We supply home-therapy aids to a large rehabilitation brand, which reopens our prices every year. It wants a pneumatic hand rehabilitation glove for the left hand, with its pump unit, for people who train at home after a stroke.

1. Volume is 30,000 sets a year. We aim at 55 dollars ex works, and must give 3 % a year after that.
2. The glove closes and opens all five digits. Summed over its joints, the index, middle and ring fingers each bend at least 160°, the little finger 140° and the thumb 90°.
3. Each fingertip carries 0.1 kg through the whole stroke. Closing the hand takes 6 s at most.
4. The user can train any digit alone, or leave any digit out.
5. Everything that carries air holds 1 bar. When the unit is switched off or loses power, the glove must neither push nor pull the hand.
6. It fits adult hands of size M to L: fingers up to 20 mm wide, lying 20 to 25 mm apart at the knuckles. The patient puts it on with the other hand alone.
7. No hard part or sharp edge touches the skin. What does touch it passes ISO 10993-5 and -10.
8. The unit stands on a table and can be carried in one hand. It stays within 150 mm wide, 200 mm long and 60 mm high, with its handle laid down and the air line connected. Glove and unit together weigh 750 g at most.
9. The glove works up to 0.8 m from the unit, and comes off it without tools.
10. The unit works at 3.7 V nominal, the cell type that our customer has approved for transport. It draws 6 W at most in use, runs 1.4 h on a charge, and charges from USB-C at 5 V, 2 A.
11. It takes the 2.5 mm jack plug of our existing mirror glove.

The designer's answer:

## What a finger asks of the air

The hardest place is a knuckle. On a long finger the tip's clip lies 106 mm along the strip from the knuckle's axis, so 0.1 kg asks for 0.98 N × 106 mm = 0.104 N m. On the little finger and the thumb the distance is 66 mm, which gives 0.065 N m.

The hand must also be pulled open. Fingers lie as close as 20 mm apart, so whatever sits on their backs can be about 18 mm wide.

## Three choices of layout

| Question | Chosen | Rejected | Why |
|---|---|---|---|
| What opens the hand | Suction from the same pump | Return springs | Springs that open with 0.12 N m leave 0.055 of the 0.175 N m for closing; 0.104 is needed |
| How a digit is left out | A hand valve per digit on the glove | Five more solenoid valves in the unit | Even held at half power they can add 5 × 0.45 = 2.25 W to a draw of 5.3 W, which passes the limit of 6 W, and each digit needs its own long hose |
| What pushes | One long bellows per digit | A short bellows per hinge | 31 groups of folds would have 62 ends to seal instead of 10 |

The price aim favours the same side each time: one pump, one hose to the glove and few seals.

## Turning thrust into a curl

A bellows runs along the back of each digit and is held every 20 mm. Under the cloth, ties keep the clips' feet at that spacing. Pressure lengthens the bellows, the ties don't follow, and the finger curls.

- **Bellows:** 18 mm over the folds, with an 8.8 mm bore at the necks. The effective diameter is (18 + 8.8)/2 = 13.4 mm, or 141 mm². At 80 kPa it pushes with 11.3 N.
- **Torque:** the bellows' axis lies 15.5 mm above the tie's underside, so a straight finger gets 0.175 N m. At 55 kPa of suction it is 7.8 N × 15.5 mm = 0.12 N m.
- **Loss in the folds:** an estimated 0.06 N m at a long finger's 26° per hinge. That leaves 0.115 N m.
- **Range:** a long finger has five hinges of 26° and a tip hinge of 50°, 180° in all. The little finger reaches 161° and the thumb 101°.
- **Ties:** TPU straps 13.5 mm wide and 0.7 mm thick. Across the peg holes and countersinks 4.7 mm² remain, so 1 bar (14.1 N) gives 3 MPa. The cloth carries hardly any of this thrust.
- **First group:** it stands still on the back of the hand, where a glass-filled nylon plate joins root collar and first clip.

The long fingers share one length of bellows with seven groups of folds; little finger and thumb share another with five. Two tools serve five digits.

## A glove that closes with one hand

The orange back is one cut with five strips. It is sewn to a loop-faced wrap that closes with a hook-tape tab, and an auxiliary strap runs through the thumb's web.

Fabric pockets hold the fingertips and are 21 mm or more wide inside. Pegs pass through the cloth and are heat-staked flush. Self-adhesive linings then cover plates, ties and peg heads, except for narrow edges.

## Air from pump to fingertip

The pump gives 5 L/min, +100 kPa and −55 kPa. Two three-port solenoid valves connect either its delivery or its suction to the glove, and open the other side to the room. A third valve, open without current, vents the glove. A pressure sensor ends each stroke, closing at 80 kPa, and a relief valve opens at 90 kPa.

Bellows and hoses hold about 0.09 L and grow by 0.03 L. Filling them from room pressure takes 0.09 × 0.8 + 0.03 × 1.8 = 0.13 L of free air. At half the pump's open flow, 42 mL/s, that is about 3 s.

One 4 × 7 mm hose runs to a manifold on the wrist, where a distributor feeds five tubes. Each tube has a hand valve. When shut, it also opens its bellows to the room through a 1.6 mm hole in the barrel's side; otherwise a digit shut off under pressure would keep its air. The feed closes before this hole opens. Tubes on the glove bend at R 15 or more. The hose plug has two O-rings and pulls out by hand; 1 bar pushes on it with only 3.4 N.

## Two storeys in a low case

The pump lies across the back in foam, so that little of its shaking reaches the case. Two 18650 cells side by side lie in front, with the main board above them. The display board is screwed to the light mask under the sloping lens. Its eight-core ribbon is long enough to lift the lid with the plugs in. No wire runs to the glove.

While closing, the pump takes 4 W and the boards up to 0.4 W. Two valves at their full 0.9 W each would make it 6.2 W, past the limit of 6 W, and a full cell, which gives 4.2 V, would add more. So the controller pulses pump and valves down to their power at 3.7 V, and holds the two valves at half of it once they have pulled in, before the pump starts: 4 + 0.9 + 0.4 = 5.3 W. The pack holds 3.7 V × 4 Ah = 14.8 Wh. The power button works a latch that cuts all outputs without the controller.

## Pieces, materials and what each process asks

| Pieces | Material | Process | Consequence for the shape |
|---|---|---|---|
| Glove back, auxiliary strap | Knit-faced neoprene | Die cut | Peg holes are cut in the same stroke |
| Wrap, tab, hook patches, linings, pockets | Fabric | Die cut | Flat patterns, sewn or stuck |
| Bellows | Silicone | Pressed round a mandrel | Open at both ends |
| Root collars, clips, tip anchors | PP | Injection moulded | Side mouth for the neck; long pegs for staking |
| Root plates, backing plate | PA6-GF30 | Injection moulded | Countersinks for peg heads |
| Ties, tip ties | TPU | Injection moulded | Eyes lap over each other |
| Root bushes, tip plugs | ABS | Injection moulded | Barbs grip the necks |
| Valve body and seat | PP, TPE | Seat moulded into body | Slides for bore and passages |
| Valve plug and cap | HDPE | Injection moulded | Same plastic, so they weld; slides for the plug's bore and side hole |
| Distributor and lid | PP | Injection moulded | Welded shut |
| Hose plug, sleeve | PP-GF30, TPE | Injection moulded | Core pins from the ends |
| Shells, manifold halves, port plate, light mask, studs, pump clamp | ABS | Injection moulded | Draft; shell walls 2.2 mm |
| Lens, diffuser, oval insert | PC | Die cut | Flat |
| Carrying strap | PVC | Die cut, bowed hot | One thickness |
| Pump sleeve, pads | Foam | Die cut | Self-adhesive |
| Touch springs | Stainless 304 | Coiled | Soldered to the display board |
| Boards | FR4 | Etched, reflow soldered | Screwed to bosses |

Pump, air valves, fittings, hoses, battery pack, pressure sensor, connectors, power button, screws, O-rings, circlips and feet are bought.

## Building and opening it

1. Fit strap, padded pump, valves, battery, port plate and main board into the lower shell, and connect the leads and tubes.
2. Fit mask, display board, diffuser and lens to the upper shell. Plug in the ribbon and close the case with four screws under the feet.
3. Push all six hoses onto the distributor in the open, then close the manifold round them and add the valves.
4. Sew the cloth flat, stake clips and ties, and add linings and pockets. Snap in each bellows from the side, then press in its bush and tip plug.
5. Mount the manifold, glue the finger tubes into the bushes, stick in the wrap lining and plug in the hose.

For service, peel off the feet and undo four screws. A damaged glove is exchanged at the hose plug.

## Against the brief

| Need | Verdict |
|---|---|
| Price | Not costed: the 55 dollars and the 3 % a year after that have to be worked out from quotes for 30,000 sets before release. Served by hand valves, one pump, shared bellows tools and die-cut cloth |
| Bend 160/140/90° | Met: 180/161/101° |
| 0.1 kg at each tip | Little finger to be tested: at its knuckle's full bend the folds take an estimated 0.114 N m and leave 0.061. Its hinges share one air space and are all bent by then: links of 20, 20, 18 and 8 mm stand at 37°, 37° and 65° to each other, which puts the tip's clip 49 mm from the knuckle and asks for 0.98 N × 49 mm = 0.048 N m, before the glove's own weight. Were the finger kept otherwise straight, 0.065 would be needed, and the knuckle would stop about 1° short. Thumb met: 0.147 against 0.065. Long fingers to be tested: 0.115 closing and 0.12 opening against 0.104, before the glove's own weight, which has to be worked out and added before release |
| Closing in 6 s | To be tested; about 3 s worked out |
| Any digit alone | Met: five digits, five hand valves, each of which shuts off its own digit |
| 1 bar | To be tested, also at the hand valves' side holes, which are one more passage to seal |
| Free without power | Missed in part. Pressure and suction vent through the unit where a hand valve is open, and through the valve's own side hole where it is shut, but the folds still spring a bent finger toward straight. Question to the buyer: may the folds' spring stay, up to 0.114 N m at a little finger's hinge? |
| Hand size | Widths met: pockets 21 mm or wider, bellows 18 mm. Spacing not shown: at the knuckles the rows of index and middle finger stand 28 mm apart, against 25 at most, so the index's row must move closer unless the cloth proves to give by 3 mm, and by 8 mm for fingers 20 mm apart. Fit on hands to be tested |
| Put on with one hand; skin tests | To be tested |
| No hard part on the skin | Missed at the edges: tip ties stick out 1 mm past their linings, root plates about 0.2 mm. The linings must be cut larger, to reach 1 mm past plates and ties on every side; the root plates of ring and little finger lie less than 1 mm apart, so there the wrap lining must run on under both. At the tips the larger linings would meet the pockets' sides, so strips and pockets have to be worked out with them |
| Unit 150 × 200 × 60 mm | Met: 126 × 178 × 54 mm over studs, strap and hose sleeve. Carrying by the strap to be tested |
| 750 g | To be weighed; estimated at 650 g |
| 0.8 m, no tools | Met: about 0.98 m of free hose |
| 3.7 V, 6 W, 1.4 h | Running power met by the sum of 4 + 0.9 + 0.4 = 5.3 W, with the two valves held at half power. That they hold against the pressure has to be tested. Missed for a moment at the pump's start, with 3.3 A × 3.7 V = 12.2 W: the controller must ramp the pump up to stay within 6 W. Voltage and run time met: 14.8 Wh / 5.3 W = 2.8 h with a new pack |
| USB-C, 2.5 mm jack | Met; the charger draws 0.8 A of the 2 A, and the main board carries a 2.5 mm jack socket |

Weak spots, all still open:

- The bellows' 8.8 mm bore must stretch over 16.9 mm mandrel crests, by 92 %. The first tool has to prove it.
- The root plate's front lip is only 0.85 mm thick, and would see about 200 MPa across its peg holes at 1 bar without support. It relies on the hand beneath it. The lip must become 1.7 mm thick, for 200 × (0.85/1.7)² = 50 MPa; the tie under it then lies 0.85 mm nearer the hand, and the first clip's pegs must be 0.85 mm longer to be staked below it. The lining under that tie is only 1 mm thick and runs flat, so its way round the lower tie has to be worked out too.
- The valves' barbs are only 5 mm long, with one ridge. Unless they keep their tubes in a pull test at 1 bar, they must get 10 mm and two ridges, like the distributor's.
- Both manifold tools have upright shut-offs at the collars, which will wear. They must become hardened inserts that can be exchanged.
- Gate marks on the root plates and the backing plate lie against cloth and need trimming.

The model below still lacks the larger linings, the root plate's thicker lip and, unless the cloth proves to give enough, a closer row for the index finger. It can't be released before they are made and tested, and the buyer has accepted the folds' spring.

design.py (build123d, millimetres) builds the pieces and their assembly, and ends with product, the parts list, where each made piece names the folder of its shop programs. Its other words: bodies: what moves as one, the first standing still; joins: how the copies of a body hold; joints: a tree, each at 0 in the pose drawn; holds_by: the pair that keeps a setting, or hand, or load; lifted: off the floor for this move; stops: copies that meet at the end of a range; cables: drawn only; order: each copy with the way it comes from, and how far; show: about six seconds of the product at work; stands: false if it is held, hung or bolted down; mounted: what a wall, door or bench holds; flexes: a piece that bends as the hinge; slings: cloth or cord fast to two bodies; bends: pressed aside as the other moves; in_place: wound, tied or threaded where it sits; limbs: a latch, tab or flap that bends as part of its piece; yearly: how many are made in a year; spec: the ratings, loads, sizes and flows of such a product; drives: what moves each axis; tools: tool points with their payload. Part 1 of 3:

FILE: design.py
"""Pneumatic hand rehabilitation glove (left hand) with its pump unit."""

import functools
import math

from build123d import *


BASE = (Align.CENTER, Align.CENTER, Align.MIN)
DRAFT = 1
PIN_DRAFT = math.tan(math.radians(0.6))

# The hand: x toward the thumb, y along the middle finger, z out of the cloth under the ring finger; the origin lies by the middle finger's root collar.
HAND = Pos(-249.5, 42.5, 77.5) * Rot(Z=-74.5) * Rot(X=32.5) * Rot(Y=15)

# Cloth. It arches over the hand in folds, and lies flat under each row of clips
# A fold is (x, y, yaw, angle, inside radius) in the flat: what lies right of its line turns toward the palm.
CLOTH, BAND, HOOK_TAPE = 1, 2, 1  # glove; strap and tab; hook tape
LINING, LINING_WIDE, STRIP_LINING, LININGS_MEET = 3, 16, (14.5, 1), 11  # under the wrap; width and thickness under a strip; where they meet on a root plate
FOLD_LITTLE, FOLD_MIDDLE, FOLD_THUMB = (-31, 0, 190.5, 30, 6), (-13, 0, 2, 12, 10), (34.5, -20, -26, 36, 28)
PALM, PALM_ROUNDS = Pos(0, -40, -47) * Rot(X=-11) * Rot(Y=180), (20, 10)  # the wrap's lower side, and its radii at the little finger and at the thumb
FOLD_SIDE, FOLD_BALL = (-53, 0, 195, 60, 16), (57, -37, -36.5, 50, 10)  # down the hand's two edges
FOLD_WEB, FLAP_RADIUS = (48, 18.5, 80, 112, 4), 12

# Clips and bellows
PITCH, AXIS_HIGH = 20, 14
CLIP_LONG, CLIP_WALL, CLIP_MOUTH, ANCHOR_WALL = 7, 2.7, 7, 1.5
CLIP, ROOT_COLLAR = (8.5, 7.5), (7.2, 5.5)  # the ring's radius, and half the foot's width
PEG, PEG_GAP, PEG_HOLE, PEG_PLAY, PEG_HEAD = 3, 8, 3.2, 0.1, (5.4, 0.7)
PEG_PAIR, ONE_PEG = [(-PEG_GAP / 2, 0), (PEG_GAP / 2, 0)], [(0, 0)]  # under a clip or an anchor; under a root collar
PLATE_THICK, PLATE_SUNK, PLATE_WIDE, EYE = 1.7, 0.3, 15, 3.75  # staking draws a plate that far into the cloth; it runs on past its pegs by the eye
TIE_WIDE, TIE_THICK, TIE_SUNK, TIE_CRANK, LAP_PLAY = 13.5, 0.7, 0.15, 5, 0.2
FOLDS, CREST, VALLEY, NECK, CREST_ROUND, VALLEY_ROUND = 4, 9, 5.1, 5.6, 0.9, 0.4
CREST_SKIN, VALLEY_SKIN, GLUE_GAP = 0.55, 0.7, 0.05
BUSH_FLANGE, BUSH_NOSE = (12.4, 1.2), (8.8, 3)  # diameter, and length behind the root collar
NECK_SQUEEZE, SPIGOT_BARB, PLUG_HEAD = 0.15, 0.3, (13, 1.2)
TIP_LEAN, TIP_FOLD, TIP_END, TIP_ROUND = 35, 8, 26, 9  # a strip's tip leans; its fold and its end from the last clip
FOLD_TIP = (0, TIP_FOLD, 90, TIP_LEAN, 6)
THREAD, STITCH_INSET, HEM, ZIGZAG = 0.5, 1.8, 3, (3, 2)  # the zigzag's pitch and width
# A pocket: its mouth behind the last clip, its outer radius, its middle across the strip, and the angle at which it tapers to the tip
FINGER_POCKET, LITTLE_POCKET, THUMB_POCKET = (46, 11.5, 0, 10), (21, 11, 0, 14), (32, 14, -2, 17)
POCKET_CLOTH = 0.5

# Each digit: the folds that lead to its facet, its root collar (x, y, yaw) in the flat, groups of folds, total bend, pocket
DIGITS = {
    "little": ([FOLD_LITTLE], (-36, -3.5, 17.5), 5, 160, LITTLE_POCKET),
    "ring": ([], (-23, -8, 4), 7, 180, FINGER_POCKET),
    "middle": ([FOLD_MIDDLE], (-1.5, 0, 0.5), 7, 180, FINGER_POCKET),
    "index": ([FOLD_MIDDLE], (22, -13, -9), 7, 180, FINGER_POCKET),
    "thumb": ([FOLD_MIDDLE, FOLD_THUMB], (48, -31.5, -36.5), 5, 100, THUMB_POCKET),
}

# Tubes and hand valves
TUBE, TUBE_BORE, TUBE_BEND, BARB, BARB_SHANK, BARB_TIP, BARB_LONG, PASSAGE = 7, 4, 15, 5, 4.3, 3.9, 5, 2.6
HOSE_BARB = 2 * BARB_LONG  # two ridges, on the distributor and the plug
BARREL, BARREL_RIM, BARREL_LOW, BARREL_HIGH, STEM, STEM_DRAFT = 10, 11, -6, 8, 6, 0.6
SEAT_WALL, SEAT_SQUEEZE, SEAT_BAND, SEAT_TOP, SEAT_FLANGE, VALVE_BORE, STEM_PLAY = 1, 0.15, 4.6, 3.5, 0.8, 2.2, 0.15
STEM_END = BARREL_LOW - SEAT_FLANGE - STEM_PLAY
VALVE_VENT = 1.6  # a shut valve joins its bellows to the room: through the plug's side hole, its bore, and a hole in seat and barrel
HUB, HUB_HIGH, WING_SPAN, WING_TIP, WING_ROOT, DIMPLE = 11.5, 4.5, 25, 4.2, 5.2, 6.5
VALVE_TURN, LUG_ANGLE, LUG_HIGH, CAP_PEG, CAP_PEG_LONG, CAP_THICK = 90, 40, 2, 3, 3, 1.2
# A valve lies in the straight between the two bends of its tubes: how far past the first, and its lean. They fan out, so that the wings pass each other.
VALVES = {"little": (13, -43), "ring": (12, -15), "middle": (19, 16), "index": (15.5, 26), "thumb": (15, 5)}
THUMB_CORNER, NECK_CORNER = (39.5, -71, 5), 3.8

# Manifold
MANIFOLD = Pos(-19.5, -64, 0) * Rot(Z=-10)
SHIELD = [(0, 19.5, 85), (-34, 13, 10), (-29, -11, 16), (0, -19.5, 40), (29, -11, 16), (34, 13, 10)]
OVAL = [(0, 11, 50), (-18.5, 8, 5), (-15.5, -5, 8), (0, -8.5, 25), (15.5, -5, 8), (18.5, 8, 5)]
PORT_HIGH, MANIFOLD_HIGH, MANIFOLD_WALL, MANIFOLD_EDGE, FILM = 8, 16, 1.6, 3.5, 0.3
OUTLETS = {"little": (-22.5, 17), "ring": (-7.5, 20), "middle": (7.5, 20), "index": (22.5, 17)}  # x, and y of the collar's mouth
INLET_X, INLET_MOUTH, COLLAR, COLLAR_BORE = 4, -20.5, 10.4, 7.6
INLET_BORE = 6.5  # the halves of the inlet collar squeeze both hoses, and take the pull off their barbs
GALLERY, GALLERY_Y, GALLERY_WALL, LID_THICK = (52.6, 8, 8), 0, 1.3, 1.2
MANIFOLD_SCREWS, MANIFOLD_PEGS = [(-16, -8.5), (16, -8.5)], [(2, 13.5), (4.5, 4.5), (7, -4.5)]  # the pegs stand along the top of the wrist
TONGUE = [(24, 4.5, 8), (16, -11, 6), (-4, -11, 6), (-12, 3, 8)]  # the cuff runs on under the manifold


def blank(outline, holes=()):
    """A flat outline from its corners (x, y, radius), with holes (x, y, diameter)."""
    with BuildSketch() as flat:
        turning = sum(a[0] * b[1] - b[0] * a[1] for a, b in zip(outline, outline[1:] + outline[:1]))
        Polygon(*[corner[:2] for corner in (outline if turning > 0 else outline[::-1])], align=None)
        for x, y, radius in outline:
            if radius:
                fillet(flat.vertices().sort_by_distance((x, y, 0))[0], radius)
        for x, y, d in holes:
            with Locations((x, y)):
                Circle(d / 2, mode=Mode.SUBTRACT)
    return flat.sketch


def rectangle(wide, long, radius, x=0, y=0):
    return [(x + i * wide / 2, y + k * long / 2, radius) for i, k in ((-1, -1), (1, -1), (1, 1), (-1, 1))]


def allowance(fold, thick):
    return math.radians(fold[3]) * (fold[4] + thick / 2)


def over(fold, thick=CLOTH, share=1.0):
    """Where the flat lies once it has gone through that share of a fold; its outer face is z = 0."""
    line, wide, outside = Pos(*fold[:2]) * Rot(Z=fold[2]), allowance(fold, thick), fold[4] + thick
    return line * Pos(-wide / 2, 0, -outside) * Rot(Y=fold[3] * share) * Pos(wide / 2 - wide * share, 0, outside) * line.inverse()


def facet(folds):
    return functools.reduce(lambda place, fold: place * over(fold), folds, Location())


def fold_onto(here, there, radius, thick=CLOTH):
    """The fold that brings the cloth from the facet at here into the plane of there."""
    target, outside = Plane(here.inverse() * there), radius + thick
    angle, yaw = math.acos(target.z_dir.Z), math.atan2(target.z_dir.Y, target.z_dir.X)
    along = (target.origin.dot(target.z_dir) - outside * (1 - math.cos(angle))) / math.sin(angle) + angle * (radius + thick / 2) / 2
    return along * math.cos(yaw), along * math.sin(yaw), math.degrees(yaw), math.degrees(angle), radius


def share_of(fold, x, y, thick=CLOTH):
    """How much of a fold a point of the flat has gone through."""
    across = (Vector(x, y) - Vector(fold[:2])).rotate(Axis.Z, -fold[2]).X
    return min(max(0.5 + across / allowance(fold, thick), 0), 1)


def on_cloth(folds, x, y, thick=CLOTH):
    """Where a point of the flat lies after a chain of folds."""
    return functools.reduce(lambda place, fold: place * over(fold, thick, share_of(fold, x, y, thick)), folds, Location()) * Pos(x, y)


def fold_edge(fold, thick, share):
    """The plane across the flat at that share of a fold."""
    line = Plane(Pos(*fold[:2]) * Rot(Z=fold[2]) * Pos(allowance(fold, thick) * (share - 0.5), 0))
    return Plane(line.origin, line.y_dir, line.x_dir)


def rolled(face, fold, thick, share):
    """A face of the flat that lies about that share of a fold, laid on the fold's cylinder."""
    tangent, outside = over(fold, thick, share), fold[4] + thick

    def shadow(point):
        return Vector(*tuple((tangent.inverse() * on_cloth([fold], point.X, point.Y, thick)).position)[:2])

    def rim(wire):
        return Wire([Edge.make_spline([shadow(edge @ (k / 8)) for k in range(9)]) for edge in wire.edges()])

    seen = Face(rim(face.outer_wire()), [rim(hole) for hole in face.inner_wires()])
    line, reach = fold_edge(fold, thick, share), 400
    flanks = [line.origin + line.z_dir * side * outside - Vector(0, 0, outside * abs(side)) - line.x_dir * reach for side in (-1, 0, 1)]
    drum = Face.extrude(Edge.make_three_point_arc(*flanks), line.x_dir * 2 * reach)
    skin = drum.intersect(Solid.extrude(Pos(0, 0, thick / 2) * seen, (0, 0, -outside))).faces()[0]
    return tangent * Solid.thicken(skin, thick, normal_override=(0, 0, -1))


def draped(outline, holes=(), chains=(), thick=CLOTH):
    """A die-cut blank laid over chains of folds, each chain from the facet that stays flat outward; a fold takes only the flap that it crosses."""
    def side(face, fold, share, keep):
        part = face.split(fold_edge(fold, thick, share), keep)
        return part if isinstance(part, list) else part.faces() if part else []

    def laid(flat, onward):
        solids = []
        for fold in dict.fromkeys(chain[0] for chain in onward if chain):
            flap, steps = min(side(flat, fold, 0, Keep.TOP), key=lambda face: face.distance_to((*fold[:2], 0))), math.ceil(fold[3] / 90)
            flat = (flat - flap).face()
            solids += [rolled(face, fold, thick, (k + 0.5) / steps) for k in range(steps)
                       for rest in (side(flap, fold, k / steps, Keep.TOP) if k else [flap]) for face in side(rest, fold, (k + 1) / steps, Keep.BOTTOM)]
            further = [chain[1:] for chain in onward if chain and chain[0] == fold]
            solids += [over(fold, thick) * solid for rest in side(flap, fold, 1, Keep.TOP) for solid in laid(rest, further)]
        return [Solid.extrude(flat, (0, 0, -thick)), *solids]

    with BuildPart() as cloth:
        first, *others = laid(blank(outline, holes).face(), chains)
        add(first.fuse(*others, glue=True, tol=1e-3) if others else first)
    return cloth.part


def layer(outline, chains, top, thick):
    """The pattern of a layer that follows the cloth's folds, its outer face that far above the cloth's. The outline is given on the cloth's flat."""
    def gain(fold):
        return Vector(math.radians(fold[3]) * (top + (CLOTH - thick) / 2), 0).rotate(Axis.Z, fold[2])

    def moved(x, y, shares):
        return tuple(sum((gain(fold) * share for fold, share in shares), Vector(x, y)))[:2]

    corners = [(*moved(x, y, [(fold, share_of(fold, x, y)) for chain in chains for fold in chain]), radius) for x, y, radius in outline]
    folds = [[(*moved(*fold[:2], [*[(before, 1) for before in chain[:k]], (fold, 0.5)]), *fold[2:4], fold[4] + CLOTH + top - thick) for k, fold in enumerate(chain)] for chain in chains]
    return corners, [], folds, thick


def corner_at(place, x, y, radius=0):
    point = (place * Pos(x, y)).position
    return point.X, point.Y, radius


def squared(pattern, yaw):
    """A pattern in axes that are turned by that yaw."""
    (outline, holes, chains, thick), back = pattern, Rot(Z=-yaw)
    outline, holes = [[corner_at(back, *corner) for corner in corners] for corners in (outline, holes)]
    return outline, holes, [[(*corner_at(back, x, y, heading - yaw), *bend) for x, y, heading, *bend in chain] for chain in chains], thick


def in_flat(digit, x, y, radius=0):
    """A corner of the flat, given across and along a digit."""
    x0, y0, yaw = DIGITS[digit][1]
    return corner_at(Pos(x0, y0) * Rot(Z=yaw), x, y, radius)


def under_hand(folds, x, y, radius=0):
    """A corner of the flat, given in the hand's plan on the flap that those folds bring under it."""
    return corner_at(facet(folds).inverse() * PALM, -x, y - PALM.position.Y, radius)


def station(digit, clip):
    """The place of a digit's clip on the hand; the first is the root collar, the last the tip anchor."""
    folds, (x, y, yaw), groups = DIGITS[digit][:3]
    root = facet(folds) * Pos(x, y) * Rot(Z=yaw)
    return root * Pos(0, PITCH * clip) if clip < groups else root * Pos(0, PITCH * (groups - 1)) * ANCHOR


def past_last_clip(digit, y):
    return PITCH * (LAST[digit] - 1) + y


def peg_holes(stations):
    return [in_flat(digit, x, PITCH * k if k < LAST[digit] else past_last_clip(digit, 2 * TIP_FOLD), PEG_HOLE) for digit, k in stations for x, _ in (PEG_PAIR if k else ONE_PEG)]


def strip_folds(digit):
    """The folds that lead to a strip's leaning tip."""
    folds, (_, _, yaw) = DIGITS[digit][:2]
    return [*folds, (*in_flat(digit, 0, past_last_clip(digit, TIP_FOLD))[:2], yaw + FOLD_TIP[2], *FOLD_TIP[3:])]


LAST = {digit: sizes[2] for digit, sizes in DIGITS.items()}
STATIONS = [(digit, k) for digit in DIGITS for k in range(LAST[digit] + 1)]
ON_WRAP = [(digit, k) for digit, k in STATIONS if k < (1 if digit == "middle" else 2)]
ANCHOR = over(FOLD_TIP) * Pos(0, 2 * TIP_FOLD)
THUMB_FACET = facet(DIGITS["thumb"][0])
THENAR = [FOLD_BALL, fold_onto(THUMB_FACET * over(FOLD_BALL), PALM, PALM_ROUNDS[1])]
WRAP_RIGHT = [*DIGITS["thumb"][0], *THENAR]
WRAP_LEFT = [FOLD_LITTLE, FOLD_SIDE, fold_onto(facet([FOLD_LITTLE, FOLD_SIDE]), PALM * Pos(0, 0, CLOTH + LAP_PLAY), PALM_ROUNDS[0])]
STRAP_SEAT = over(FOLD_MIDDLE) * over(FOLD_THUMB, share=0.5)
STRAP_PLACE = STRAP_SEAT * Pos(0, 0, HOOK_TAPE + BAND)
STRAP_FOLDS = [FOLD_WEB, fold_onto(STRAP_PLACE * over(FOLD_WEB, BAND), PALM * Pos(0, 0, BAND), FLAP_RADIUS, BAND)]

# Cutting patterns: (outline, holes, chains of folds, thickness)
KNUCKLE = PITCH + 5
KNUCKLE_SEAM = [in_flat("little", -9.5, KNUCKLE), in_flat("little", 7, KNUCKLE), in_flat("ring", -5, KNUCKLE + 3), (-16.5, 18.5, 0), (-9, 15, 0), (20, 15, 0), (37, 11, 0),
                in_flat("thumb", -12, KNUCKLE + 2), in_flat("thumb", 8, KNUCKLE)]
# Each strip's edge, from its right side round the tip to its left: across, along, and the radius of that corner
STRIPS = {
    "thumb": [(13, 42, 30), (13, None, TIP_ROUND), (-19, None, TIP_ROUND + 2), (-22.5, 39.5, 8)],
    "index": [(10, 29.5, 6), (11.5, 72, 0), (13.5, None, TIP_ROUND), (-13.5, None, TIP_ROUND), (-14.5, 92, 60), (-17.5, 66, 1.7)],
    "middle": [(13, 54.8, 1.7), (13.5, None, TIP_ROUND), (-13.5, None, TIP_ROUND), (-11.5, 57, 1.4)],
    "ring": [(11, 64.4, 1.4), (13, None, TIP_ROUND), (-13.5, None, TIP_ROUND), (-11.5, 63, 1.7)],
    "little": [(11, 57, 1.7), (13.5, None, TIP_ROUND), (-12, None, TIP_ROUND), (-12, 50, 60)],
}
STRIP_EDGES = [in_flat(digit, x, y or past_last_clip(digit, TIP_END), radius) for digit, corners in STRIPS.items() for x, y, radius in corners]
GLOVE_BACK = ([*KNUCKLE_SEAM, *STRIP_EDGES], peg_holes([place for place in STATIONS if place not in ON_WRAP]), [strip_folds(digit) for digit in DIGITS], CLOTH)
BACK_YAW = 3  # the back is cut with the knit's grain along the slit between ring and middle finger
CUFF = [(30, -74.5, 0), *[corner_at(MANIFOLD, *corner) for corner in TONGUE]]
WRAP = (
    [*KNUCKLE_SEAM, *[under_hand(WRAP_RIGHT, *corner) for corner in ((38, -17, 20), (-14, -17, 10), (-14, -56, 8))],  # the flap under the heel of the hand
     *CUFF, *[under_hand(WRAP_LEFT, *corner) for corner in ((2, -62, 5), (17, -34, 5), (-26, -12, 30))]],  # the flap that closes over it
    peg_holes(ON_WRAP) + [corner_at(MANIFOLD, x, y, PEG_HOLE) for x, y in MANIFOLD_PEGS], [WRAP_RIGHT, WRAP_LEFT], CLOTH)
AUXILIARY_STRAP = ([(27, -21, 10.5), (48, -27, 10.5), (57, 2, 25), (53.5, 14.5, 0), (69, 100, 4), (57, 102, 4), (41.5, 18, 0), (35, 10, 12)], [], [STRAP_FOLDS], BAND)
STRAP_PATCH_SIZE, STRAP_PATCH_PLACE = (14, 22), STRAP_SEAT * Pos(41.5, -6.5, HOOK_TAPE) * Rot(Z=-16)
STRAP_PATCH = (rectangle(*STRAP_PATCH_SIZE, 1), [], [], HOOK_TAPE)
TAB_END, TAB_SLANT, TAB_WIDE, TAB_LONG, HOOKS = Pos(29, -48.5) * Rot(Z=FOLD_THUMB[2]), 10, 32, 73, (0.5, 48)  # its free end, cut on a slant; from where to where the hook tape lies under it


def tab_outline(start, end, wide):
    return [corner_at(TAB_END, x, y - x * math.tan(math.radians(TAB_SLANT)), radius) for x, y, radius in rectangle(end - start, wide, 2, (start + end) / 2)]


WRIST_TAB = layer(tab_outline(0, TAB_LONG, TAB_WIDE), [THENAR], HOOK_TAPE + BAND, BAND)
WRIST_PATCH = layer(tab_outline(*HOOKS, TAB_WIDE - 5), [THENAR], HOOK_TAPE, HOOK_TAPE)
OVAL_INSERT = (OVAL, [], [], FILM)

# Levels under the cloth
PLATE_TOP, TIE_TOP = PLATE_SUNK - CLOTH, TIE_SUNK - CLOTH
PEG_END, LAP = PLATE_TOP - PLATE_THICK, TIE_TOP - TIE_THICK


def wrap_lining():
    """Self-adhesive spacer knit over the root plates and the manifold's plate"""
    front, half = LININGS_MEET - LAP_PLAY, LINING_WIDE / 2
    knuckles = [in_flat("little", -half, front), *[in_flat(digit, side * (half - 1), front) for digit, side in (("little", 1), ("ring", -1), ("ring", 1))],
                *[in_flat(digit, side * half, front) for digit in ("middle", "index") for side in (-1, 1)], *[in_flat("thumb", side * (half - 1), front) for side in (-1, 1)]]
    wrist = [in_flat("thumb", EYE, -EYE), *[corner_at(MANIFOLD, x, y + 1, radius) for x, y, radius in TONGUE[:2]], corner_at(MANIFOLD, 0, TONGUE[2][1] + 1)]
    return layer(knuckles + wrist, [DIGITS[digit][0] for digit in ("little", "thumb")], -CLOTH, LINING)


def strip_lining(groups):
    """Self-adhesive brushed knit that covers a digit's ties from its root plate to its tip, and slides on the skin"""
    (wide, thick), last = STRIP_LINING, PITCH * (groups - 1)
    start, end = LININGS_MEET, last + 2 * TIP_FOLD + EYE - 1
    return layer([(x, y, radius if y > last else 1) for x, y, radius in rectangle(wide, end - start, 5, 0, (start + end) / 2)], [[(0, last + TIP_FOLD, *FOLD_TIP[2:])]], PEG_END, thick)


def make_strip_lining(groups):
    return draped(*strip_lining(groups))


def make_glove_back():
    """One cut of knit-faced neoprene: the band over the knuckles, five strips and the webs between them."""
    return draped(*squared(GLOVE_BACK, BACK_YAW))


def make_wrist_wrap():
    return draped(*WRAP)


def make_wrap_lining():
    return draped(*wrap_lining())


def make_auxiliary_strap():
    return draped(*AUXILIARY_STRAP)


def make_strap_patch():
    return draped(*STRAP_PATCH)


def make_wrist_patch():
    return draped(*WRIST_PATCH)


def make_wrist_tab():
    """Sewn to the wrap's outer flap under the wrist and drawn up round the thumb's side, where its hook tape grips the loop face and shuts the wrap."""
    return draped(*WRIST_TAB)


def make_oval_insert():
    return draped(*OVAL_INSERT)


def under_tip(y):
    """A point of a pocket's seam, that far past the last clip."""
    return (on_cloth([FOLD_TIP], 0, y) * Pos(0, 0, -CLOTH)).position


def pocket_place(pocket):
    """From the last clip: the pocket's flat starts in its left wall, its y along the floor, which meets the strip at its tip."""
    _, radius, middle, taper = pocket
    return Pos(middle, 0) * Pos(under_tip(TIP_END - STITCH_INSET)) * Rot(X=taper) * Pos(-radius, 0, radius - POCKET_CLOTH) * Rot(Y=-90)


def pocket_pattern(pocket):
    """One cut, rolled under the finger and sewn to the strip along both sides and round the tip, so that only its rear is open.
    From its mouth to the last clip it bears the finger's pull, and has hems that are turned in as far as the ties"""
    (mouth, radius, middle, taper), nose = pocket, TIP_END - STITCH_INSET
    inside, quarter = radius - POCKET_CLOTH, math.pi / 2 * (radius - POCKET_CLOTH / 2)
    crease = (math.pi * 1.5 / 4 - 2) * POCKET_CLOTH  # the middle of a hem's fold, from the seam

    def edge(way, y, past=0.0):
        _, along, high = (under_tip(y) + Vector(0, 0, past) - under_tip(nose)).rotate(Axis.X, -taper)
        across = quarter + high - inside if high > inside else quarter * math.acos(1 - high / inside) / (math.pi / 2)
        return way * across - quarter, along, 0

    def side(way):
        hem = radius - way * middle - TIE_WIDE / 2 + 2 * crease
        return [*[edge(way, nose - (nose - TIP_FOLD) * ((k + 0.5) / 5.5) ** 2) for k in range(6)], edge(way, 0, -2.5 * POCKET_CLOTH), edge(way, 0, hem), edge(way, -mouth, hem)]

    hems = [(*edge(way, -mouth / 2, crease)[:2], 90 + way * (taper - 90), 90, POCKET_CLOTH) for way in (1, -1)]
    return side(1) + side(-1)[::-1], [], [[hems[0]], [(-quarter, 0, 180, 180, inside), hems[1]]], POCKET_CLOTH


def make_pocket(pocket):
    return draped(*pocket_pattern(pocket))


def clip_outline(ring, foot):
    """A ring on a foot, with a window that keeps the walls even."""
    with BuildSketch() as outline:
        with BuildLine():
            ThreePointArc((ring, AXIS_HIGH), (0, AXIS_HIGH + ring), (-ring, AXIS_HIGH))
            Polyline((-ring, AXIS_HIGH), (-foot, 0), (foot, 0), (ring, AXIS_HIGH))
        make_face()
        with Locations((0, CLIP_WALL + 1.4)):
            RectangleRounded(2 * (foot - CLIP_WALL) + 1, 2.8, 1, mode=Mode.SUBTRACT)
    return outline.sketch


def clip_seat(ring):
    """The seat of the bellows' neck, with its mouth to the right."""
    with BuildSketch() as seat:
        with Locations((0, AXIS_HIGH)):
            Circle(NECK)
            lip = [(0, CLIP_MOUTH / 2), (ring - 2, CLIP_MOUTH / 2), (ring + 0.5, CLIP_MOUTH / 2 + 0.9)]
            Polygon(*[(x, -y) for x, y in lip], *reversed(lip), align=None)
    return seat.sketch


PEG_STOCK = PEG_HEAD[1] * ((PEG_HEAD[0] ** 2 + PEG_HEAD[0] * PEG + PEG**2) / (3 * PEG**2) - 1)
TUBE_SEAT = TUBE / 2 + GLUE_GAP
ROOT_START, BUSH_START = -CLIP_LONG / 2, -CLIP_LONG / 2 - BUSH_NOSE[1]


def pegs(points, staked=True):
    """They pass through the cloth and the plates or ties under it. Moulded longer, they are heat-staked into flush heads"""
    end = PEG_END if staked else PEG_END - PEG_STOCK
    with BuildPart() as part:
        with Locations(*[(x, y, end) for x, y in points]):
            Cone(PEG / 2, PEG / 2 + (0.5 - end) * PIN_DRAFT, 0.5 - end, align=BASE)
            if staked:
                Cone(PEG_HEAD[0] / 2, PEG / 2, PEG_HEAD[1], align=BASE)
        if not staked:
            chamfer(part.edges().filter_by(GeomType.CIRCLE).group_by(Axis.Z)[0], 0.3)
    return part.part


def make_clip(staked=True, size=CLIP, points=PEG_PAIR):
    with BuildPart() as clip:
        with BuildSketch(Plane.XZ):
            add(clip_outline(*size))
            add(clip_seat(size[0]), mode=Mode.SUBTRACT)
        extrude(amount=CLIP_LONG / 2, taper=DRAFT / 2 + 0.1)
        mirror(about=Plane.XZ)
        add(pegs(points, staked))
    return clip.part


def make_root_collar(staked=True):
    """A slim ring on a narrow foot; the bush inside it stiffens it."""
    return make_clip(staked, ROOT_COLLAR, ONE_PEG)


NECK_END = CLIP_LONG / 2 - ANCHOR_WALL
NECK_BORE = VALLEY - VALLEY_SKIN
SPIGOT = NECK_BORE + NECK_SQUEEZE


def anchor_room():
    """The seat in the tip anchor, and the closed eye in its front wall through which the tip plug passes."""
    with BuildPart() as room:
        extrude(Plane.XZ.offset(-NECK_END) * clip_seat(CLIP[0]), CLIP_LONG, (0, -1, 0), taper=-DRAFT / 2 - 0.1)
        with BuildSketch(Plane.XZ):
            with Locations((0, AXIS_HIGH)):
                Circle(SPIGOT + PEG_PLAY / 2)
        extrude(amount=-CLIP_LONG / 2)
    return room.part


def make_tip_anchor(staked=True):
    with BuildPart() as anchor:
        with BuildSketch(Plane.XZ):
            add(clip_outline(*CLIP))
        extrude(amount=CLIP_LONG / 2, taper=DRAFT / 2 + 0.1)
        mirror(about=Plane.XZ)
        fillet([edge for edge in anchor.faces().sort_by(Axis.Y)[-1].outer_wire().edges() if edge.center().Z > 1], 1)
        add(anchor_room(), mode=Mode.SUBTRACT)
        add(pegs(PEG_PAIR, staked))
    return anchor.part


def peg_seats(points, y=0):
    """Holes for pegs, countersunk from below for their heads."""
    with BuildPart() as seats:
        with Locations((0, y, PEG_END)), Locations(*points):
            Cylinder((PEG + PEG_PLAY) / 2, -PEG_END, align=BASE)
            Cone(PEG_HEAD[0] / 2, PEG / 2, PEG_HEAD[1], align=BASE)
    return seats.part


def make_backing_plate():
    """Lies under the cloth, and takes the manifold's pegs"""
    with BuildPart() as plate:
        with BuildSketch(Plane.XY.offset(PLATE_TOP)):
            SlotCenterPoint(MANIFOLD_PEGS[1], MANIFOLD_PEGS[0], 2 * EYE)
        extrude(amount=-PLATE_THICK, taper=3)
        fillet(plate.edges().group_by(Axis.Z)[0], 0.6)
        add(peg_seats(MANIFOLD_PEGS), mode=Mode.SUBTRACT)
    return plate.part


def make_root_plate():
    """Carries the root collar and the first clip, since the bellows' whole thrust tips the collar; the first tie laps under its front"""
    side = [(EYE, -EYE, 3), (PLATE_WIDE / 2, PITCH - 2 * EYE, 10), (PLATE_WIDE / 2, PITCH + EYE, 3)]
    with BuildPart() as plate:
        with BuildSketch(Plane.XY.offset(PLATE_TOP)):
            add(blank([*side, *[(-x, y, radius) for x, y, radius in reversed(side)]]))
        extrude(amount=-PLATE_THICK, taper=3)
        fillet(plate.edges().group_by(Axis.Z)[0], 0.6)
        with Locations((0, PITCH, LAP)):
            Box(2 * PLATE_WIDE, 2 * (EYE + LAP_PLAY), PLATE_THICK, align=(Align.CENTER, Align.CENTER, Align.MAX), mode=Mode.SUBTRACT)
        add([peg_seats(ONE_PEG), peg_seats(PEG_PAIR, PITCH)], mode=Mode.SUBTRACT)
    return plate.part


TIE_FACE = [(-PITCH, LAP), (EYE + LAP_PLAY, LAP), (EYE + TIE_CRANK, TIE_TOP), (2 * PITCH, TIE_TOP)]  # its upper face, (y, z)


def make_tie():
    """A clip's backing plate, which reaches back to the clip before it and so limits the strain: a smooth strap of skin-grade TPU, 95 Shore A.
    It bends freely, and the full thrust lengthens it by 0.5 mm. Its rear eye laps under the tie before it"""
    with BuildPart() as tie:
        with BuildSketch(Plane.YZ):
            Polygon(*[(y, PEG_END if z == LAP else LAP) for y, z in TIE_FACE], *reversed(TIE_FACE), align=None)
        extrude(amount=TIE_WIDE, both=True)
        with BuildSketch(Plane((0, PITCH / 2, 0))):
            RectangleRounded(TIE_WIDE, PITCH + 2 * EYE, 2.5)
        extrude(amount=2 * PEG_END, mode=Mode.INTERSECT)
        add([peg_seats(PEG_PAIR), peg_seats(PEG_PAIR, PITCH)], mode=Mode.SUBTRACT)
    return tie.part


def by_anchor(y, z):
    return tuple((ANCHOR * Pos(0, y, z)).position)[1:]


TIP_TIE_FACE = [(-EYE, LAP), (EYE + LAP_PLAY, LAP), by_anchor(1 - TIP_FOLD, TIE_TOP), by_anchor(EYE, TIE_TOP)]  # its upper face, (y, z)


def make_tip_tie():
    """The last tie, moulded with the anchor's lean; between its two eyes it is as thin as the others"""
    under = [by_anchor(EYE, PEG_END), by_anchor(-PEG, PEG_END), by_anchor(-EYE - 1, LAP), by_anchor(1.2 - TIP_FOLD, LAP), (PEG, PEG_END), (-EYE, PEG_END)]
    with BuildPart() as tie:
        with BuildSketch(Plane.YZ):
            Polygon(*reversed(TIP_TIE_FACE + under), align=None)
        extrude(amount=TIE_WIDE / 2, both=True)
        ends = tie.faces().sort_by(Axis.Y)
        fillet([edge for end in (ends[0], ends[-1]) for edge in end.edges().filter_by(Axis.X, reverse=True)], 2.5)
        add([peg_seats(PEG_PAIR), ANCHOR * peg_seats(PEG_PAIR)], mode=Mode.SUBTRACT)
    return tie.part


def turned(profile):
    """A solid of revolution about y from its profile (radius, y)."""
    with BuildPart() as part:
        with BuildSketch():
            Polygon(*[point for point, before in zip(profile, profile[-1:] + profile) if math.dist(point, before) > 1e-6], align=None)
        revolve(axis=Axis.Y)
    return part.part


# Each bellows is one seamless tube of high-tear silicone, 80 Shore A, open at both ends. Its necks are thick enough to stay round under the pump's whole vacuum.
FAN_CHORD = (ANCHOR * Pos(0, -CLIP_LONG / 2, AXIS_HIGH)).position - Vector(0, CLIP_LONG / 2, AXIS_HIGH)
FAN_RADIUS = FAN_CHORD.length / 2 / math.sin(math.radians(TIP_LEAN / 2))
FAN_LONG = FAN_RADIUS * math.radians(TIP_LEAN)  # the last group of folds fans out through the tip anchor's lean


def bellows_rounds(groups):
    """Radius, way along the axis and rounding of each crest and valley; a valley's rounding is negative."""
    face, rounds = CLIP_LONG / 2, []
    for clip in range(groups):
        start, step = PITCH * clip + face, (FAN_LONG if clip == groups - 1 else PITCH - CLIP_LONG) / FOLDS
        rounds.append((NECK, start, -VALLEY_ROUND))
        for k in range(1, FOLDS + 1):
            rounds += [(CREST, start + (k - 0.5) * step, CREST_ROUND), (NECK if k == FOLDS else VALLEY, start + k * step, -VALLEY_ROUND)]
    return rounds


def bellows_line(groups, inside):
    """The arcs over those roundings and the flanks between them, outside or inside. A neck has a valley's bore, and so the thickest wall."""
    rounds = bellows_rounds(groups)
    if inside:
        rounds = [(CREST - CREST_SKIN, y, size - CREST_SKIN) if radius == CREST else (NECK_BORE, y, size - VALLEY_SKIN) for radius, y, size in rounds]
    rounds = [(Vector(radius - size, y), size) for radius, y, size in rounds]
    flanks = [(b - a).normalized().rotate(Axis.Z, -math.degrees(math.acos((first - second) / (b - a).length))) for (a, first), (b, second) in zip(rounds, rounds[1:])]
    normals, edges, point = [Vector(1, 0), *flanks, Vector(1, 0)], [], Vector(NECK_BORE if inside else NECK, ROOT_START)
    for (centre, size), before, after in zip(rounds, normals, normals[1:]):
        arc = [centre + way * size for way in (before, (before + after).normalized(), after)]
        edges += [Edge.make_line(point, arc[0]), Edge.make_three_point_arc(*arc)]
        point = arc[2]
    return edges + [Edge.make_line(point, point + Vector(0, CLIP_LONG / 2 + NECK_END))]


def bellows_form(groups, inside=False, chords=0):
    """A bellows' outside, or the room in it; a tool has each arc in so many chords."""
    edges, start = bellows_line(groups, inside), PITCH * (groups - 1) + CLIP_LONG / 2
    fan = [k for k, edge in enumerate(edges) if edge.geom_type == GeomType.LINE and start < (edge @ 0.5).Y < start + FAN_LONG]

    def fanned(arc):
        y = arc.arc_center.Y
        return Pos(0, start, -FAN_RADIUS) * Rot(X=-math.degrees((y - start) / FAN_RADIUS)) * Pos(0, -y, FAN_RADIUS)

    def drawn(edge):
        return [Edge.make_line(edge @ (k / chords), edge @ ((k + 1) / chords)) for k in range(chords)] if chords and edge.geom_type == GeomType.CIRCLE else [edge]

    def revolved(run):
        with BuildPart() as part:
            with BuildSketch():
                with BuildLine():
                    add([line for edge in run for line in drawn(edge)])
                    Polyline(run[-1] @ 1, (0, (run[-1] @ 1).Y), (0, (run[0] @ 0).Y), run[0] @ 0)
                make_face()
            revolve(axis=Axis.Y)
        return part.part

    with BuildPart() as form:
        add(revolved(edges[:fan[0]]))
        for k in fan:
            loft([fanned(arc) * Pos(0, point.Y) * Rot(X=-90) * Face(Wire.make_circle(point.X)) for arc, point in ((edges[k - 1], edges[k] @ 0), (edges[k + 1], edges[k] @ 1))])
            add(fanned(edges[k + 1]) * revolved(edges[k + 1:None if k == fan[-1] else k + 2]))
    return form.part


def make_bellows(groups):
    with BuildPart() as bellows:
        add(bellows_form(groups))
        add(bellows_form(groups, inside=True), mode=Mode.SUBTRACT)
    return bellows.part


def spigot_profile(way):
    """A hollow spigot with two barbs that goes that way into a bellows' neck and squeezes it against its seat: from the bore's inner end round to the shoulder."""
    end, ramp = CLIP_LONG / 2 - 0.5, 1.5
    barbs = [step for y in (end - ramp, PEG_PLAY - NECK_END) for step in ((NECK_BORE if y + ramp == end else SPIGOT, y + ramp), (SPIGOT + SPIGOT_BARB, y), (SPIGOT, y))]
    return [(radius, way * y) for radius, y in ((TUBE_SEAT, ROOT_START), (TUBE_SEAT + CLIP_LONG * PIN_DRAFT, end), *barbs, (SPIGOT, ROOT_START))]


def make_root_bush():
    """Pressed into a bellows' root, it locks the neck in the collar and takes the tube; the vacuum pulls its shoulder against the collar."""
    (flange, thick), lead_in = BUSH_FLANGE, 0.4
    return turned([*spigot_profile(1), (flange / 2, ROOT_START), (flange / 2 - 0.05, ROOT_START - thick),
                   (SPIGOT, ROOT_START - thick), (BUSH_NOSE[0] / 2, BUSH_START), (TUBE_SEAT + lead_in, BUSH_START), (TUBE_SEAT, BUSH_START + lead_in)])


def make_tip_plug():
    """Snaps through the anchor's closed eye, shuts a bellows' tip and locks its neck in the anchor; the vacuum pulls its head against the anchor"""
    (head, thick), face = PLUG_HEAD, CLIP_LONG / 2
    with BuildPart() as plug:
        add(turned([*spigot_profile(-1), (head / 2, face), (head / 2 - 0.05, face + thick), (0, face + thick), (0, face)]))
        fillet(plug.edges().filter_by(GeomType.CIRCLE).sort_by(Axis.Y)[-1], 0.9)
    return plug.part


def barb(start, way=1, sunk=1.5, long=BARB_LONG):
    """A hose barb along y for the 4 mm bore, with a ridge for each BARB_LONG."""
    ridges = [step for end in range(BARB_LONG, long + 1, BARB_LONG) for step in ((BARB_SHANK, end - 2.8), (BARB, end - 2.8), (BARB, end - 2.4), (BARB_TIP if end == long else BARB_SHANK, end))]
    return turned([(d / 2, way * (start + y)) for d, y in ((0, -sunk), (BARB_SHANK, -sunk), *ridges, (0, long))])


def sector(inner, outer, first, last, z):
    """A part of a ring round z, between two angles."""
    with BuildSketch(Plane.XY.offset(z)) as part:
        Polygon((0, 0), *[(2 * outer * math.cos(a), 2 * outer * math.sin(a)) for a in (math.radians(first + (last - first) * k / 2) for k in range(3))], align=None)
        Circle(outer, mode=Mode.INTERSECT)
        Circle(inner, mode=Mode.SUBTRACT)
    return part.sketch


def stem_form(low, high, more=0.0, way=1):
    """The plug's stem, or a bore round it; it widens upward, or downward with way -1"""
    with BuildPart() as form:
        with Locations((0, 0, low)):
            Cone(*[STEM / 2 + more + way * z * math.tan(math.radians(STEM_DRAFT)) for z in (low, high)], high - low, align=BASE)
    return form.part


def seat_room():
    return stem_form(BARREL_LOW, SEAT_TOP, SEAT_WALL - SEAT_SQUEEZE, -1)


def make_valve_body():
    with BuildPart() as body:
        with Locations((0, 0, BARREL_LOW)):
            Cylinder(BARREL / 2, BARREL_HIGH - BARREL_LOW, align=BASE)
        with Locations((0, 0, BARREL_LOW + 1), (0, 0, TUBE / 2 + 1.5)):
            Cylinder(BARREL_RIM / 2, 2)
        for way in (1, -1):
            add(barb(BARREL / 2, way))
        add(seat_room(), mode=Mode.SUBTRACT)
        add(stem_form(SEAT_TOP, BARREL_HIGH, STEM_PLAY), mode=Mode.SUBTRACT)
        Cylinder(PASSAGE / 2, 30, rotation=(90, 0, 0), mode=Mode.SUBTRACT)
        add(rod((0, 0, 0), (-1, 0, 0), BARREL, VALVE_VENT), mode=Mode.SUBTRACT)
        swing = (VALVE_TURN + LUG_ANGLE) / 2
        for side in (0, 180):  # the lugs' quarter turn
            extrude(sector(1, BARREL_RIM / 2 + 1, side - swing, side + swing, BARREL_HIGH - LUG_HIGH), 3, mode=Mode.SUBTRACT)
    return body.part


def seat_bore():
    """Only a band round the ports presses on the stem; above and below it the squeezed rubber has room."""
    low, band, ramp = BARREL_LOW - SEAT_FLANGE, SEAT_BAND / 2, 0.5
    steps = ((low, STEM_PLAY), (-band - ramp, STEM_PLAY), (-band, -SEAT_SQUEEZE), (band, -SEAT_SQUEEZE), (band + ramp, STEM_PLAY), (SEAT_TOP, STEM_PLAY))
    with BuildPart() as bore:
        with BuildSketch(Plane.XZ):
            Polygon((0, low), *[(STEM / 2 + more + z * math.tan(math.radians(STEM_DRAFT)), z) for z, more in steps], (0, SEAT_TOP), align=None)
        revolve(axis=Axis.Z)
    return bore.part


def make_valve_seat():
    """Soft TPE, 30 Shore A, moulded into the barrel and greased: it seals round the stem and keeps it where it is set"""
    with BuildPart() as seat:
        add(seat_room())
        with Locations((0, 0, BARREL_LOW - SEAT_FLANGE)):
            Cylinder(BARREL / 2, SEAT_FLANGE, align=BASE)
        add(seat_bore(), mode=Mode.SUBTRACT)
        add(rod((0, 0, 0), (-1, 0, 0), BARREL, VALVE_VENT), mode=Mode.SUBTRACT)
        Cylinder(PASSAGE / 2, 30, rotation=(90, 0, 0), mode=Mode.SUBTRACT)
    return seat.part


def make_valve_plug():
    with BuildPart() as plug:
        with BuildSketch(Plane.XY.offset(BARREL_HIGH + STEM_PLAY)):
            Circle(HUB / 2)
            reach = (WING_SPAN - WING_TIP) / 2
            for way in (1, -1):
                Polygon(*[(way * x, way * y) for x, y in ((-WING_ROOT / 2, 0), (WING_ROOT / 2, 0), (WING_TIP / 2, reach), (-WING_TIP / 2, reach))], align=None)
                with Locations((0, way * reach)):
                    Circle(WING_TIP / 2)
        extrude(amount=HUB_HIGH, taper=3)
        with Locations((0, 0, BARREL_HIGH + HUB_HIGH - 0.9)):
            Cone(DIMPLE / 2 - 0.8, DIMPLE / 2 + 0.8, 2, align=BASE, mode=Mode.SUBTRACT)
        add(stem_form(STEM_END, BARREL_HIGH + STEM_PLAY))
        chamfer(plug.edges().filter_by(GeomType.CIRCLE).sort_by(Axis.Z)[0], 0.4)
        for side in (0, 180):
            extrude(sector(2, BARREL / 2, side - (VALVE_TURN + LUG_ANGLE) / 2, side - (VALVE_TURN - LUG_ANGLE) / 2, BARREL_HIGH - LUG_HIGH + STEM_PLAY), LUG_HIGH)
        Cylinder(VALVE_BORE / 2, 30, rotation=(90, 0, 0), mode=Mode.SUBTRACT)
        add(rod((0, 0, 0), (1, 0, 0), BARREL, VALVE_VENT), mode=Mode.SUBTRACT)  # turns to the finger's side as the valve is shut
        with Locations((0, 0, STEM_END)):
            Cylinder(CAP_PEG / 2, CAP_PEG_LONG + 0.5, align=BASE, mode=Mode.SUBTRACT)
    return plug.part


def make_valve_cap():
    """Keeps the plug in its barrel."""
    with BuildPart() as cap:
        with BuildSketch(Plane.XY.offset(STEM_END)):
            Circle(BARREL / 2)
        extrude(amount=-CAP_THICK, taper=15)
        with Locations((0, 0, STEM_END)):
            Cylinder(CAP_PEG / 2 - GLUE_GAP, CAP_PEG_LONG, align=BASE)
        chamfer(cap.edges().filter_by(GeomType.CIRCLE).sort_by(Axis.Z)[-1], 0.3)
    return cap.part


def shield_form(way, inset=0.0):
    """The manifold's outside above (way 1) or below its seam, or the room in it."""
    high = (MANIFOLD_HIGH - PORT_HIGH if way > 0 else PORT_HIGH) - inset
    with BuildPart() as form:
        with BuildSketch(Plane.XY.offset(PORT_HIGH)):
            add(blank(SHIELD))
            if inset:
                offset(amount=-inset)
        extrude(amount=way * high, taper=3)
        fillet(form.edges().group_by(Axis.Z)[-1 if way > 0 else 0], (MANIFOLD_EDGE if way > 0 else 2.4) - inset)
    return form.part


def collar_forms(bores=False):
    """The collars round the tubes, or their bores."""
    more = 1 if bores else 0
    with BuildPart() as forms:
        for x, mouth in OUTLETS.values():
            with BuildSketch(Plane.XZ.offset(-mouth - more)):
                with Locations((x, PORT_HIGH)):
                    Circle((COLLAR_BORE if bores else COLLAR) / 2)
            extrude(amount=7 + 2 * more)
        with BuildSketch(Plane.XZ.offset(-INLET_MOUTH + more)):
            with Locations((0, PORT_HIGH)):
                if bores:
                    with GridLocations(2 * INLET_X, 0, 2, 1):
                        Circle(INLET_BORE / 2)
                else:
                    SlotCenterToCenter(2 * INLET_X, COLLAR)
        extrude(amount=-6 - 2 * more)
    return forms.part


def manifold_half(way):
    with BuildPart() as half:
        add(collar_forms())
        split(bisect_by=Plane.XY.offset(PORT_HIGH), keep=Keep.TOP if way > 0 else Keep.BOTTOM)
        add(shield_form(way))
        add(shield_form(way, MANIFOLD_WALL), mode=Mode.SUBTRACT)
        add(collar_forms(bores=True), mode=Mode.SUBTRACT)
    return half.part


def manifold_counterbores():
    with BuildPart() as bores:
        with Locations(*MANIFOLD_SCREWS):
            Cone(2.45, 2.35, PORT_HIGH - 3.2, align=BASE)
    return bores.part

def make_manifold_base(staked=True):
    with BuildPart() as base:
        add(manifold_half(-1))
        with Locations(*[(x, y, 1) for x, y in MANIFOLD_SCREWS]):
            Cone(3.7, 3.55, PORT_HIGH - 1, align=BASE)
        with BuildSketch(Plane.XY.offset(1)):  # ribs that seat the distributor, and stop it at both ends
            with Locations((-15, GALLERY_Y), (15, GALLERY_Y)):
                Rectangle(1.2, GALLERY[1] + 6)
            with Locations((-GALLERY[0] / 2, GALLERY_Y), (GALLERY[0] / 2, GALLERY_Y)):
                Rectangle(5.4, 1.2)
        extrude(amount=PORT_HIGH - 2.5, taper=DRAFT)
        with Locations((0, GALLERY_Y, PORT_HIGH)):
            Box(GALLERY[0] + 0.2, GALLERY[1] + 0.1, GALLERY[2], mode=Mode.SUBTRACT)
        add(manifold_counterbores(), mode=Mode.SUBTRACT)
        with Locations(*[(x, y, PORT_HIGH) for x, y in MANIFOLD_SCREWS]):
            Cylinder(1.2, 10, mode=Mode.SUBTRACT)
            Cylinder(2.45, 3, mode=Mode.SUBTRACT)  # the cover's boss pilots in it
        add(pegs(MANIFOLD_PEGS, staked))
    return base.part


def make_manifold_cover():
    with BuildPart() as cover:
        add(manifold_half(1))
        with Locations(*[(x, y, PORT_HIGH - 1.5) for x, y in MANIFOLD_SCREWS]):
            Cone(2.3, 2.45, MANIFOLD_HIGH - PORT_HIGH + 0.5, align=BASE)
            Cone(0.92, 0.84, MANIFOLD_HIGH - PORT_HIGH - 0.2, align=BASE, mode=Mode.SUBTRACT)
        with BuildSketch(Plane.XY.offset(MANIFOLD_HIGH - 1)):  # ribs that hold the distributor down
            with Locations((-15, GALLERY_Y), (15, GALLERY_Y)):
                Rectangle(1, GALLERY[1])
        extrude(amount=PORT_HIGH + GALLERY[2] / 2 + LID_THICK + 0.2 - MANIFOLD_HIGH + 1)
        with BuildSketch(Plane.XY.offset(MANIFOLD_HIGH)):
            add(blank(OVAL))
            offset(amount=0.15)
        extrude(amount=-FILM, mode=Mode.SUBTRACT)
    return cover.part


NOZZLES = [(x, 1) for x, mouth in OUTLETS.values()] + [(-INLET_X, -1), (INLET_X, -1)]


def gallery_room():
    with BuildPart() as room:
        with BuildSketch(Plane.XY.offset(GALLERY[2] / 2)):
            RectangleRounded(GALLERY[0] - 2 * GALLERY_WALL, GALLERY[1] - 2 * GALLERY_WALL, 0.8)
        extrude(amount=GALLERY_WALL - GALLERY[2], taper=DRAFT)
    return room.part


def nozzle_passage(x, way, end=GALLERY[1] / 2 + HOSE_BARB):
    start, tip = GALLERY[1] / 2 - GALLERY_WALL - 1, GALLERY[1] / 2 + HOSE_BARB
    return Pos(x, 0) * turned([(0, way * start), *[(PASSAGE / 2 + (y - tip) * PIN_DRAFT, way * y) for y in (start, end)], (0, way * end)])


def make_distributor():
    """One gallery that joins the hose to the five branches"""
    with BuildPart() as part:
        with BuildSketch():
            RectangleRounded(GALLERY[0], GALLERY[1], 1.2)
        extrude(amount=GALLERY[2] / 2, taper=DRAFT)
        mirror(about=Plane.XY)
        for x, way in NOZZLES:
            with Locations((x, 0, 0)):
                add(barb(GALLERY[1] / 2, way, 1, HOSE_BARB))
        add(gallery_room(), mode=Mode.SUBTRACT)
        for x, way in NOZZLES:
            add(nozzle_passage(x, way), mode=Mode.SUBTRACT)
    return part.part


def make_distributor_lid():
    """Welded on; its step finds the gallery"""
    with BuildPart() as lid:
        with BuildSketch(Plane.XY.offset(GALLERY[2] / 2)):
            RectangleRounded(GALLERY[0] - 0.2, GALLERY[1] - 0.2, 1.1)
        extrude(amount=LID_THICK, taper=3)
        with BuildSketch(Plane.XY.offset(GALLERY[2] / 2)):
            RectangleRounded(GALLERY[0] - 2 * GALLERY_WALL - 0.2, GALLERY[1] - 2 * GALLERY_WALL - 0.2, 0.8)
        extrude(amount=-0.6, taper=10)
    return lid.part


def two_arcs(a, leaving, b, arriving):
    """Two tangent arcs from a to b."""
    chord, spread = b - a, 2 * (1 - leaving.dot(arriving))
    along = chord.dot(leaving + arriving)
    arm = (math.sqrt(along**2 + spread * chord.dot(chord)) - along) / spread
    middle = (a + b + (leaving - arriving) * arm) / 2
    return [Edge.make_tangent_arc(a, leaving, middle), Edge.make_tangent_arc(middle, (b - arriving * arm - middle).normalized(), b)]


def swept(path, d, bore):
    with BuildPart() as part:
        with BuildSketch(Plane(path @ 0, z_dir=path % 0)):
            Circle(d / 2)
            Circle(bore / 2, mode=Mode.SUBTRACT)
        sweep(path=path)
    return part.part


def loose_hose(start, end, straight, via, floor=False):
    """A hose in wide curves that leaves along the y of start and arrives along the y of end, straight for a length at each."""
    a, b = Plane(start), Plane(end)
    points = [a.origin + a.y_dir * straight[0], *map(Vector, via), b.origin - b.y_dir * straight[1]]
    ways = [a.y_dir, *[((q - p) / (q - p).length ** 2 + (r - q) / (r - q).length ** 2).normalized() for p, q, r in zip(points, points[1:], points[2:])], b.y_dir]
    ways = [Vector(way.X, way.Y).normalized() if floor and point.Z <= TUBE / 2 else way for point, way in zip(points, ways)]
    arcs = [arc for k in range(len(points) - 1) for arc in two_arcs(points[k], ways[k], points[k + 1], ways[k + 1])]
    return swept(Wire([Edge.make_line(a.origin, points[0]), *arcs, Edge.make_line(points[-1], b.origin)]), TUBE, TUBE_BORE)


def bent_hose(corners, radius=TUBE_BEND, d=TUBE, bore=TUBE_BORE):
    """A hose of straights, and bends of one radius that it takes without a kink."""
    points, edges = [Vector(corner) for corner in corners], []
    reached = points[0]
    for before, corner, after in zip(points, points[1:], points[2:]):
        coming, going = (corner - before).normalized(), (after - corner).normalized()
        arm = radius * math.tan(math.radians(coming.get_angle(going)) / 2)
        edges += [Edge.make_line(reached, corner - coming * arm), Edge.make_tangent_arc(corner - coming * arm, coming, corner + going * arm)]
        reached = corner + going * arm
    return swept(Wire([*edges, Edge.make_line(reached, points[-1])]), d, bore)


DISTRIBUTOR = MANIFOLD * Pos(0, GALLERY_Y, PORT_HIGH)
TUBE_STOP, NOZZLE_ROOT, TUBE_END = BARREL / 2 + 0.1, GALLERY[1] / 2 + 0.1, CLIP_LONG / 2 - 0.5
THUMB_LOOP = [(-19.5, -99, 8), (-12, -110.5, 8), (1.5, -118, 8), (18, -115, 8), (30, -102.5, 8), (36, -85, 7.5)]


def tube_corners(digit):
    """Where a digit's tubes bend: before the manifold's collar, and behind the bellows' neck."""
    first = Vector(THUMB_CORNER) if digit == "thumb" else (MANIFOLD * Pos(OUTLETS[digit][0], OUTLETS[digit][1] + 1, PORT_HIGH)).position
    return first, (station(digit, 0) * Pos(0, BUSH_START - NECK_CORNER, AXIS_HIGH)).position


def valve_place(digit):
    (first, second), (along, lean) = tube_corners(digit), VALVES[digit]
    across = (second - first).cross(Vector(0, 0, 1))
    return Location(Plane(first, across, across.cross(second - first))) * Pos(0, along) * Rot(Y=lean)


def make_feed_tube(digit):
    """From the distributor to a digit's valve."""
    valve = valve_place(digit) * Pos(0, -TUBE_STOP)
    if digit == "thumb":
        return loose_hose(DISTRIBUTOR * Pos(INLET_X, -NOZZLE_ROOT) * Rot(Z=180), valve, (-INLET_MOUTH - NOZZLE_ROOT, BARB_LONG), THUMB_LOOP)
    return bent_hose([(DISTRIBUTOR * Pos(OUTLETS[digit][0], NOZZLE_ROOT)).position, tube_corners(digit)[0], valve.position])


def make_finger_tube(digit):
    """From a digit's valve into the bush of its bellows."""
    return bent_hose([(valve_place(digit) * Pos(0, TUBE_STOP)).position, tube_corners(digit)[1], (station(digit, 0) * Pos(0, TUBE_END, AXIS_HIGH)).position])


# The pump unit: its panel's middle stands over the origin, its ports face -y.
CASE, CASE_Y, CASE_CORNER, CASE_DRAFT, CASE_EDGE, WALL = (115, 132), 3.5, 20, 3, 5, 2.2
FLOOR, SEAM_HIGH, BAND_HIGH, LIP = 1.5, 34, 2.8, (0.9, 2)
DECK = FLOOR + WALL
PANEL = Pos(0, 0, 49) * Rot(X=5)
RIM, RIM_CORNER, SHOULDER_HOLLOW, BACK_HOLLOW = (106, 114), 14.5, 1, 1.4
LENS, LENS_CORNER, LENS_THICK = (102.5, 110.5), 13, 2
MASK_THICK, MASK_DEEP, LEDGE, OPENING = 1.5, 5.5, 2, (87, 94, 14)
WELL_DEEP, WELL_CORNER = MASK_DEEP + MASK_THICK - FILM, 0.7
CASE_SCREWS, BOSS_MEET = [(i * 43, k * 46) for k in (-1, 1) for i in (-1, 1)], 29
FOOT, FOOT_SUNK = (10, 3), 1.5
VENTS = [(x, -1) for x in range(-42, -21, 4)]  # air for the pump
FRONT, BACK = CASE_Y - CASE[1] / 2, CASE_Y + CASE[1] / 2
PLATE, PORT_Z = (58, 11, 3), 29
JACK_X, BUTTON_X, LAMP_X, USB_X = -24.5, -16.5, 13, 21
PINHOLE, PINHOLE_AT = 1, (-26, 25)
USB_OPENING, USB_SHELL = (9.2, 3.5), (8.94, 3.26, 10)  # USB Type-C receptacle; the port plate bears its shell
USB_LEGS, USB_LEG_HOLE = [(side * 4.3, y) for side in (-1, 1) for y in (4.8, 8.6)], 1.1  # soldered through the board
SOCKET_BORE, SOCKET_DEEP, SOCKET = 6.6, 10, 9.6
PLUG_NOSE, PLUG_IN, PLUG_SHANK, PLUG_BORE, SLEEVE_LONG, SLEEVE_RIBS, SLEEVE_NOSE = 6.3, 9.6, 6.6, 2.3, 13, (14, 13.4, 12.8, 12), (9, 19)
PLUG_COLLAR, PLUG_BARB = (7.6, 1.5), 5.5  # the sleeve snaps over the collar, and squeezes the hose on its barb
PLUG_GROOVE, PLUG_RINGS = (4.2, 2), (4.4, 7.4)  # two O-rings 4 x 1.5 seal the plug, and hold it with some 14 N against the 3.4 N of the air
STUD_Y, STUD_Z, STUD_HEAD, STUD_SHANK, STUD_PAD = 42, 19, 15, 8, (53.6, 58)
RING_SEAT, STRAP_GAP = (11.8, 0.85), 0.35  # an O-ring 8 x 1.5 in each pad presses on the strap, which then stays where it is put
STRAP_WIDE, STRAP_THICK, STRAP_CORNER, STRAP_CORNER_ANGLE, STRAP_SIDE = 18, 1.5, 27, 66, 19

# Inside the unit
PUMP_AT, PUMP_MOTOR, PUMP_HEAD, PUMP_PORTS = (-36, 33, 21), (27.7, 34), (30, 28), 5
FOAM, SLEEVE_SPAN, SLEEVE_WRAP, CRADLES = 2, (-35, -5), 350, (-32, -9)
CLAMP_X, CLAMP_WIDE, CLAMP_REACH, CLAMP_THICK, FOAM_SQUEEZE = -27, 9, 22, 2, 0.6
PUMP_PAD, PUMP_PLAY, PUMP_STOP_HIGH, STOP_WALL = (14, 6, 2), 0.5, 7, 1.2
SOLENOID, SOLENOID_HEAD, SOLENOID_COIL, SOLENOID_Y = (20, 15, 13), 6, 10, -10
SOLENOID_Z = DECK + SOLENOID[2] / 2
VENT, VENT_AT = (10, 14, 11), (-46, 17)
VENT_Z = DECK + VENT[2] / 2
NOZZLE, NOZZLE_LONG, NOZZLE_BORE, INNER_TUBE, INNER_BORE, INNER_BEND, LINK_LONG = 3.6, 6, 2, 5, 3, 10, 15
TEE_Y, TEE_ARM, ARM_ROOT, TEE_DIP = -32.2, 8, 3, 10
SOLENOID_FACE = ARM_ROOT + LINK_LONG + 0.2
SOLENOID_BACK = SOLENOID_FACE + SOLENOID_HEAD + SOLENOID[0]
BATTERY, BATTERY_Y, BATTERY_PAD = (67, 37, 19), -37.7, (50, 24, 3)  # two 18650 cells side by side
BOARD_THICK, BOARD_TOP = 1.6, 26.3
BOARD_SCREWS = [(i * 39, y) for y in (-36, -23) for i in (-1, 1)]
